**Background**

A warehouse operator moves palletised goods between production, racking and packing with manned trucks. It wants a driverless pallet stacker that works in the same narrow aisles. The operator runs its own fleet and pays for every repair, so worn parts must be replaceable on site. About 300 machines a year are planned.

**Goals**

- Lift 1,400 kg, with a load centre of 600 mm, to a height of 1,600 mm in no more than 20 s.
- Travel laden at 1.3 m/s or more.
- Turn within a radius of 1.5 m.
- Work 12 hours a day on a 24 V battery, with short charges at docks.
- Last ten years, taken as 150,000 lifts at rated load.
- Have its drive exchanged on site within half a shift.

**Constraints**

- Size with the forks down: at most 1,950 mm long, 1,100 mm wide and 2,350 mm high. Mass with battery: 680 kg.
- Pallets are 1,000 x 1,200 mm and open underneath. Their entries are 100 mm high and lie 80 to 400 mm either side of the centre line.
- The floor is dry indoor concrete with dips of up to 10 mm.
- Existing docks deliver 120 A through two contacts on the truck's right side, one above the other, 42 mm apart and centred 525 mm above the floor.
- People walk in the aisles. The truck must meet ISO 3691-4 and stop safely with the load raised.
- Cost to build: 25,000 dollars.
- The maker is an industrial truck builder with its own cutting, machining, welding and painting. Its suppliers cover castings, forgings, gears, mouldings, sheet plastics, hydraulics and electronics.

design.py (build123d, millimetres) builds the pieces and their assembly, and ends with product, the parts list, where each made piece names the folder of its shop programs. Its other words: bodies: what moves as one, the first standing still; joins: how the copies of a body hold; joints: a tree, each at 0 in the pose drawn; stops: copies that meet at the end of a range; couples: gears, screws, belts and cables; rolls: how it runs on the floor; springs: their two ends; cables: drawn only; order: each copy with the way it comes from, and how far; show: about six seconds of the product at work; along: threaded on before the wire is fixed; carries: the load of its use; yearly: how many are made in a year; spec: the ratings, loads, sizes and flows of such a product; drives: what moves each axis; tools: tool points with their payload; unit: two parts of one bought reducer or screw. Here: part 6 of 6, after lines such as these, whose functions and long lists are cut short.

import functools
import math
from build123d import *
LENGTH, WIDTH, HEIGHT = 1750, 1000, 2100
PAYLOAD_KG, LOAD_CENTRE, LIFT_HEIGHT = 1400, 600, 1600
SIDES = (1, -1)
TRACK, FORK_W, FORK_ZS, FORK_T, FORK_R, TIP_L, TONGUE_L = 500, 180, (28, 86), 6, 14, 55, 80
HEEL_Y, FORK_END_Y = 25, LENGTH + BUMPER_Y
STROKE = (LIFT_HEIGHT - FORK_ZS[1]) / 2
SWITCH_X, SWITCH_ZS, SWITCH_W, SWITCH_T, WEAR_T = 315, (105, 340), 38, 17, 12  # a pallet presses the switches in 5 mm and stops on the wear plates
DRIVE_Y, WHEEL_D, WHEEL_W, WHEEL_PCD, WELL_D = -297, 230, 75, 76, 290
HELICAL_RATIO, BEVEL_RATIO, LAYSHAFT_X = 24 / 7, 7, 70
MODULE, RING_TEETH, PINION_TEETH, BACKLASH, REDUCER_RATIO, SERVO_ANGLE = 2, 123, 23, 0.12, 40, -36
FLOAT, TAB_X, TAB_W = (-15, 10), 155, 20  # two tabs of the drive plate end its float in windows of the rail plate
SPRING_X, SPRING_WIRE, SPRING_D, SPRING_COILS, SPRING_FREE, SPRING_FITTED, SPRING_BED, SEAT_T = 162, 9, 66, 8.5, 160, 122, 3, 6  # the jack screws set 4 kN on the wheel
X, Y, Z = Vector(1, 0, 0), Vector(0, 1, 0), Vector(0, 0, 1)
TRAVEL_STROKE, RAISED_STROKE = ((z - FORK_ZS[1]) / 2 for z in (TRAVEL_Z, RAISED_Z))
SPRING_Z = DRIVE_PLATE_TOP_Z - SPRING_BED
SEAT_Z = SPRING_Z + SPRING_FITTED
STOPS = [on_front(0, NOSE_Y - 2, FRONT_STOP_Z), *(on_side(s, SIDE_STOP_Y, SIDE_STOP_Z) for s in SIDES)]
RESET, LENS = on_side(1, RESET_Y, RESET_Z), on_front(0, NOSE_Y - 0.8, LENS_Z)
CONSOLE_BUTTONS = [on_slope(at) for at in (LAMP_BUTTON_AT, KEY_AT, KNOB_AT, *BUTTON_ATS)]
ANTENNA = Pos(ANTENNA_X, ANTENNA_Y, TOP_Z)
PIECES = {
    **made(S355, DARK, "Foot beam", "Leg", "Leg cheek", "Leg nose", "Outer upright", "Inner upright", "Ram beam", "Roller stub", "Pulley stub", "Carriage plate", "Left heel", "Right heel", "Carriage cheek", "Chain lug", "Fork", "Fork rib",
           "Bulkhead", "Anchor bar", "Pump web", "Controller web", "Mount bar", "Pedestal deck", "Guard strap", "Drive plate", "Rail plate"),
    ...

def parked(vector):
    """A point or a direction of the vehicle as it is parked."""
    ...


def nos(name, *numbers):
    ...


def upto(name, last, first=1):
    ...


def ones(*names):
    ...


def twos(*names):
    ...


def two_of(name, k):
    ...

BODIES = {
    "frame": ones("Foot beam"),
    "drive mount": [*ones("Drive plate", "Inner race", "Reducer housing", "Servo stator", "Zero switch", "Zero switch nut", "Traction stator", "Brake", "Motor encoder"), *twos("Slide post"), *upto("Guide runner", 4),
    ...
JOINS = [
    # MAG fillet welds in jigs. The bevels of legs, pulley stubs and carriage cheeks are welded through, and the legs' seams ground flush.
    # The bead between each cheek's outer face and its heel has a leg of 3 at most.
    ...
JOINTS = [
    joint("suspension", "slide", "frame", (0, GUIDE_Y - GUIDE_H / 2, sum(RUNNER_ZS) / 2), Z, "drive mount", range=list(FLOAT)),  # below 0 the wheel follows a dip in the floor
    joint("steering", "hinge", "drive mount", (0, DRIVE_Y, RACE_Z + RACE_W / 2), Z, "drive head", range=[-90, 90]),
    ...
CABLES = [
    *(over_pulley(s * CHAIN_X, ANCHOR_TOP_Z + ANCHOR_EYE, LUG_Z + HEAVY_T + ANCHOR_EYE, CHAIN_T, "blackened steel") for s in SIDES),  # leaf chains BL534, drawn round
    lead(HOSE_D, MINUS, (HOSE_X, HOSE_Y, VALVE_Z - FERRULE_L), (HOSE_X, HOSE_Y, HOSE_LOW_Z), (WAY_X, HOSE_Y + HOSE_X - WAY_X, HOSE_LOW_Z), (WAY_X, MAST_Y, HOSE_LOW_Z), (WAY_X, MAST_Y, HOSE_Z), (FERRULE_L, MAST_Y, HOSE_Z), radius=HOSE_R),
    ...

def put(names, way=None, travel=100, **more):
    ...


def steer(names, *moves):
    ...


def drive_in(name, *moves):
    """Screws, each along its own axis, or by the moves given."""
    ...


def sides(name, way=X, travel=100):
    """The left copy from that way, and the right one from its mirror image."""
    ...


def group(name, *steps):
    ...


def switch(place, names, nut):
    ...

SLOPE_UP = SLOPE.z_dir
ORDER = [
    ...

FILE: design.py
    *(group(f"bracket {k}", put(f"Nose bracket-{k}"), put(two_of("Buffer", k), -Y, 20)) for k in (1, 2)), put("@bracket 1", Z, 20), put("@bracket 2", Z, 20), *drive_in("Bracket screw"),
    *(group(f"terminal {k}", put(f"Contact plate-{k}"), put(f"Contact stud-{k}", X, 15)) for k in (1, 2)),
    group("contacts", put("Contact block-1"), *(put(f"@terminal {k}", -X, 60) for k in (1, 2)), put(twos("Contact nut"), X, 25), put(nos("Contact nut", 3, 4), X, 20)),
    put("@contacts", -X, 30), *drive_in("Contact block screw"), put("Charge socket-1", -X, 20), *drive_in("Socket screw"),
    # post and head
    group("post", put("Post flange-1"), put("Post-1", Z, 20), put("Post cap-1", Z, 20), put("Grommet-3", -Y, 20)), put("@post", Z, 120), *drive_in("Post screw"),
    put("Lamp shield-1", -Y, 20), *drive_in("Shield screw"), put(ones("Stack case", "Red tier", "Amber tier", "Green tier"), X, 20), *drive_in("Stack light screw"),
    group("front camera", put("Camera-1"), put(twos("Camera spacer"), -Z, 15)),
    group("head", put("Head floor-1"), put("@front camera", Z, 20), put("Camera-2", Z, 20), *drive_in("Camera screw"), put("Lamp yoke-1", -Z, 20), *drive_in("Yoke screw"), put(ones("Lamp body", "Lamp lens"), -Y, 100), *drive_in("Lamp screw")),
    put("@head", Z, 150), *drive_in("Head screw"), put(upto("Lidar pillar", 4), Z, 15), put(ones("Lidar", "Lidar ring"), Z, 60), *drive_in("Lidar screw"), put("Head hood-1", Z, 180), *drive_in("Hood screw"),
    # covers
    group("front", put("Front panel-1"), put("Light diffuser-1", -Y, 20), put("Light bar-1", Y, 20), put(ones("Badge", "Release plug"), -Y, 20), put("Stop guard-1", -Y, 20), *switch(STOPS[0], ones("Stop body", "Stop mushroom"), 1), put("Lens gasket-1", -Y, 20), *switch(LENS, "Round lens-1", 2)),
    steer("@front", 110 * Z, -420 * Y), *drive_in("Front panel screw"), *sides("Corner strip", X - Y, 30),
    group("console", put("Console-1"), put(ones("Screen case", "Screen glass"), SLOPE_UP, 40), *drive_in("Screen screw"),
          *(step for n, (place, name) in enumerate(zip([*CONSOLE_BUTTONS, ANTENNA], [*ones("Start button", "Key switch", "Mode knob"), *upto("Push button", 3), "Antenna-1"]), 6) for step in switch(place, name, n))),
    put("@console", -Y, 340), *drive_in("Console screw"), put("Console filler-1", Z, 20), *drive_in("Filler screw"),
    group("left side", put("Left cover-1"), put(two_of("Cover hook", 1), Y, 20), *switch(STOPS[1], nos("Stop body", 2) + nos("Stop mushroom", 2), 3), *switch(RESET, "Reset button-1", 5)),
    group("right side", put("Right cover-1"), put(two_of("Cover hook", 2), Y, 20), *switch(STOPS[2], nos("Stop body", 3) + nos("Stop mushroom", 3), 4)),
    put("@left side", X, 340), put("@right side", -X, 340), *drive_in("Cover screw"), put(twos("Lifting eye"), Z, 30), put("Safety edge-1", -Y, 460),
]

product = {
    "name": "Driverless slim pallet stacker, 1400 kg",
    "yearly": 300,
    "pieces": PIECES,
    "bodies": BODIES,
    "joins": JOINS,
    "joints": JOINTS,
    "stops": [
        *({"joint": "suspension", "at": at, "between": ["Drive plate-1", "Rail plate-1"]} for at in FLOAT),
        *({"joint": "lift", "at": at, "between": ["Cylinder ram-1", "Cylinder barrel-1"]} for at in (0, STROKE)),
    ],
    "couples": [
        {"follows": "forks", "drive": "lift", "ratio": 1, "cable": True},
        {"follows": "steering pinion", "drive": "steering", "ratio": -RING_TEETH / PINION_TEETH, "between": ["Steering pinion-1", "Ring gear-1"]},
        {"follows": "servo rotor", "drive": "steering pinion", "ratio": REDUCER_RATIO, "between": ["Reducer input-1", "Reducer output-1"], "unit": True},
        {"follows": "layshaft", "drive": "traction", "ratio": BEVEL_RATIO, "between": ["Gearbox layshaft-1", "Gearbox output-1"], "unit": True},
        {"follows": "traction rotor", "drive": "layshaft", "ratio": -HELICAL_RATIO, "between": ["Gearbox input-1", "Gearbox layshaft-1"], "unit": True},
    ],
    "springs": [{"copy": f"Drive spring-{k}", "from": ["drive mount", parked((s * SPRING_X, DRIVE_Y, SPRING_Z))], "to": ["frame", parked((s * SPRING_X, DRIVE_Y, SEAT_Z))]} for k, s in enumerate(SIDES, 1)],
    "rolls": {"along": parked(-Y), "driven_by": "traction",
              "wheels": [["traction", "Wheel tyre-1"], *([f"load roller {k}", f"Load roller-{k}"] for k in range(1, 5)), *([f"castor wheel {k}", f"Castor wheel-{k}"] for k in (1, 2))]},
    "drives": [
        {"joint": "traction", "by": ones("Traction stator", "Traction rotor"), "rated": 110, "peak": 300, "speed": 750, "brake": True, "with": "steering"},  # 5 N m x 24 x 0.92; 1.5 m/s
        {"joint": "steering", "by": ones("Servo stator", "Servo rotor"), "rated": 244, "peak": 488, "speed": 84},  # 1.27 N m x 213.9 x 0.9
        {"joint": "lift", "by": ones("Cylinder barrel", "Cylinder ram"), "rated": 35000, "peak": 39000, "speed": 48, "brake": True},  # 50 bore at 18 and 20 MPa, 5.6 L/min; its brake is the shut valves
    ],
    "tools": [{"on": "Fork-1", "at": parked((0, HEEL_Y + WEAR_T + LOAD_CENTRE, FORK_ZS[1])), "payload_kg": PAYLOAD_KG}],
    "cables": CABLES,
    "order": ORDER,
    "show": [
        {"light": True, "seconds": 0.3},
        {"move": {"steering": 60}, "seconds": 0.7}, {"move": {"steering": -45}, "seconds": 0.9}, {"move": {"steering": 0}, "seconds": 0.5},
        {"move": {"traction": -300}, "seconds": 1.2},
        {"move": {"lift": STROKE}, "seconds": 1.8}, {"move": {"lift": TRAVEL_STROKE}, "seconds": 1.2},
        {"move": {"traction": 0}, "seconds": 1.2}, {"move": {"lift": 0}, "seconds": 0.3},
    ],
    "carries": [{"on": twos("Fork"), "newtons": round(PAYLOAD_KG * 9.81)}],
    "spec": {"size": [LENGTH, WIDTH, HEIGHT], "grams": 680000, "volts": 24, "run_hours": 12},
}
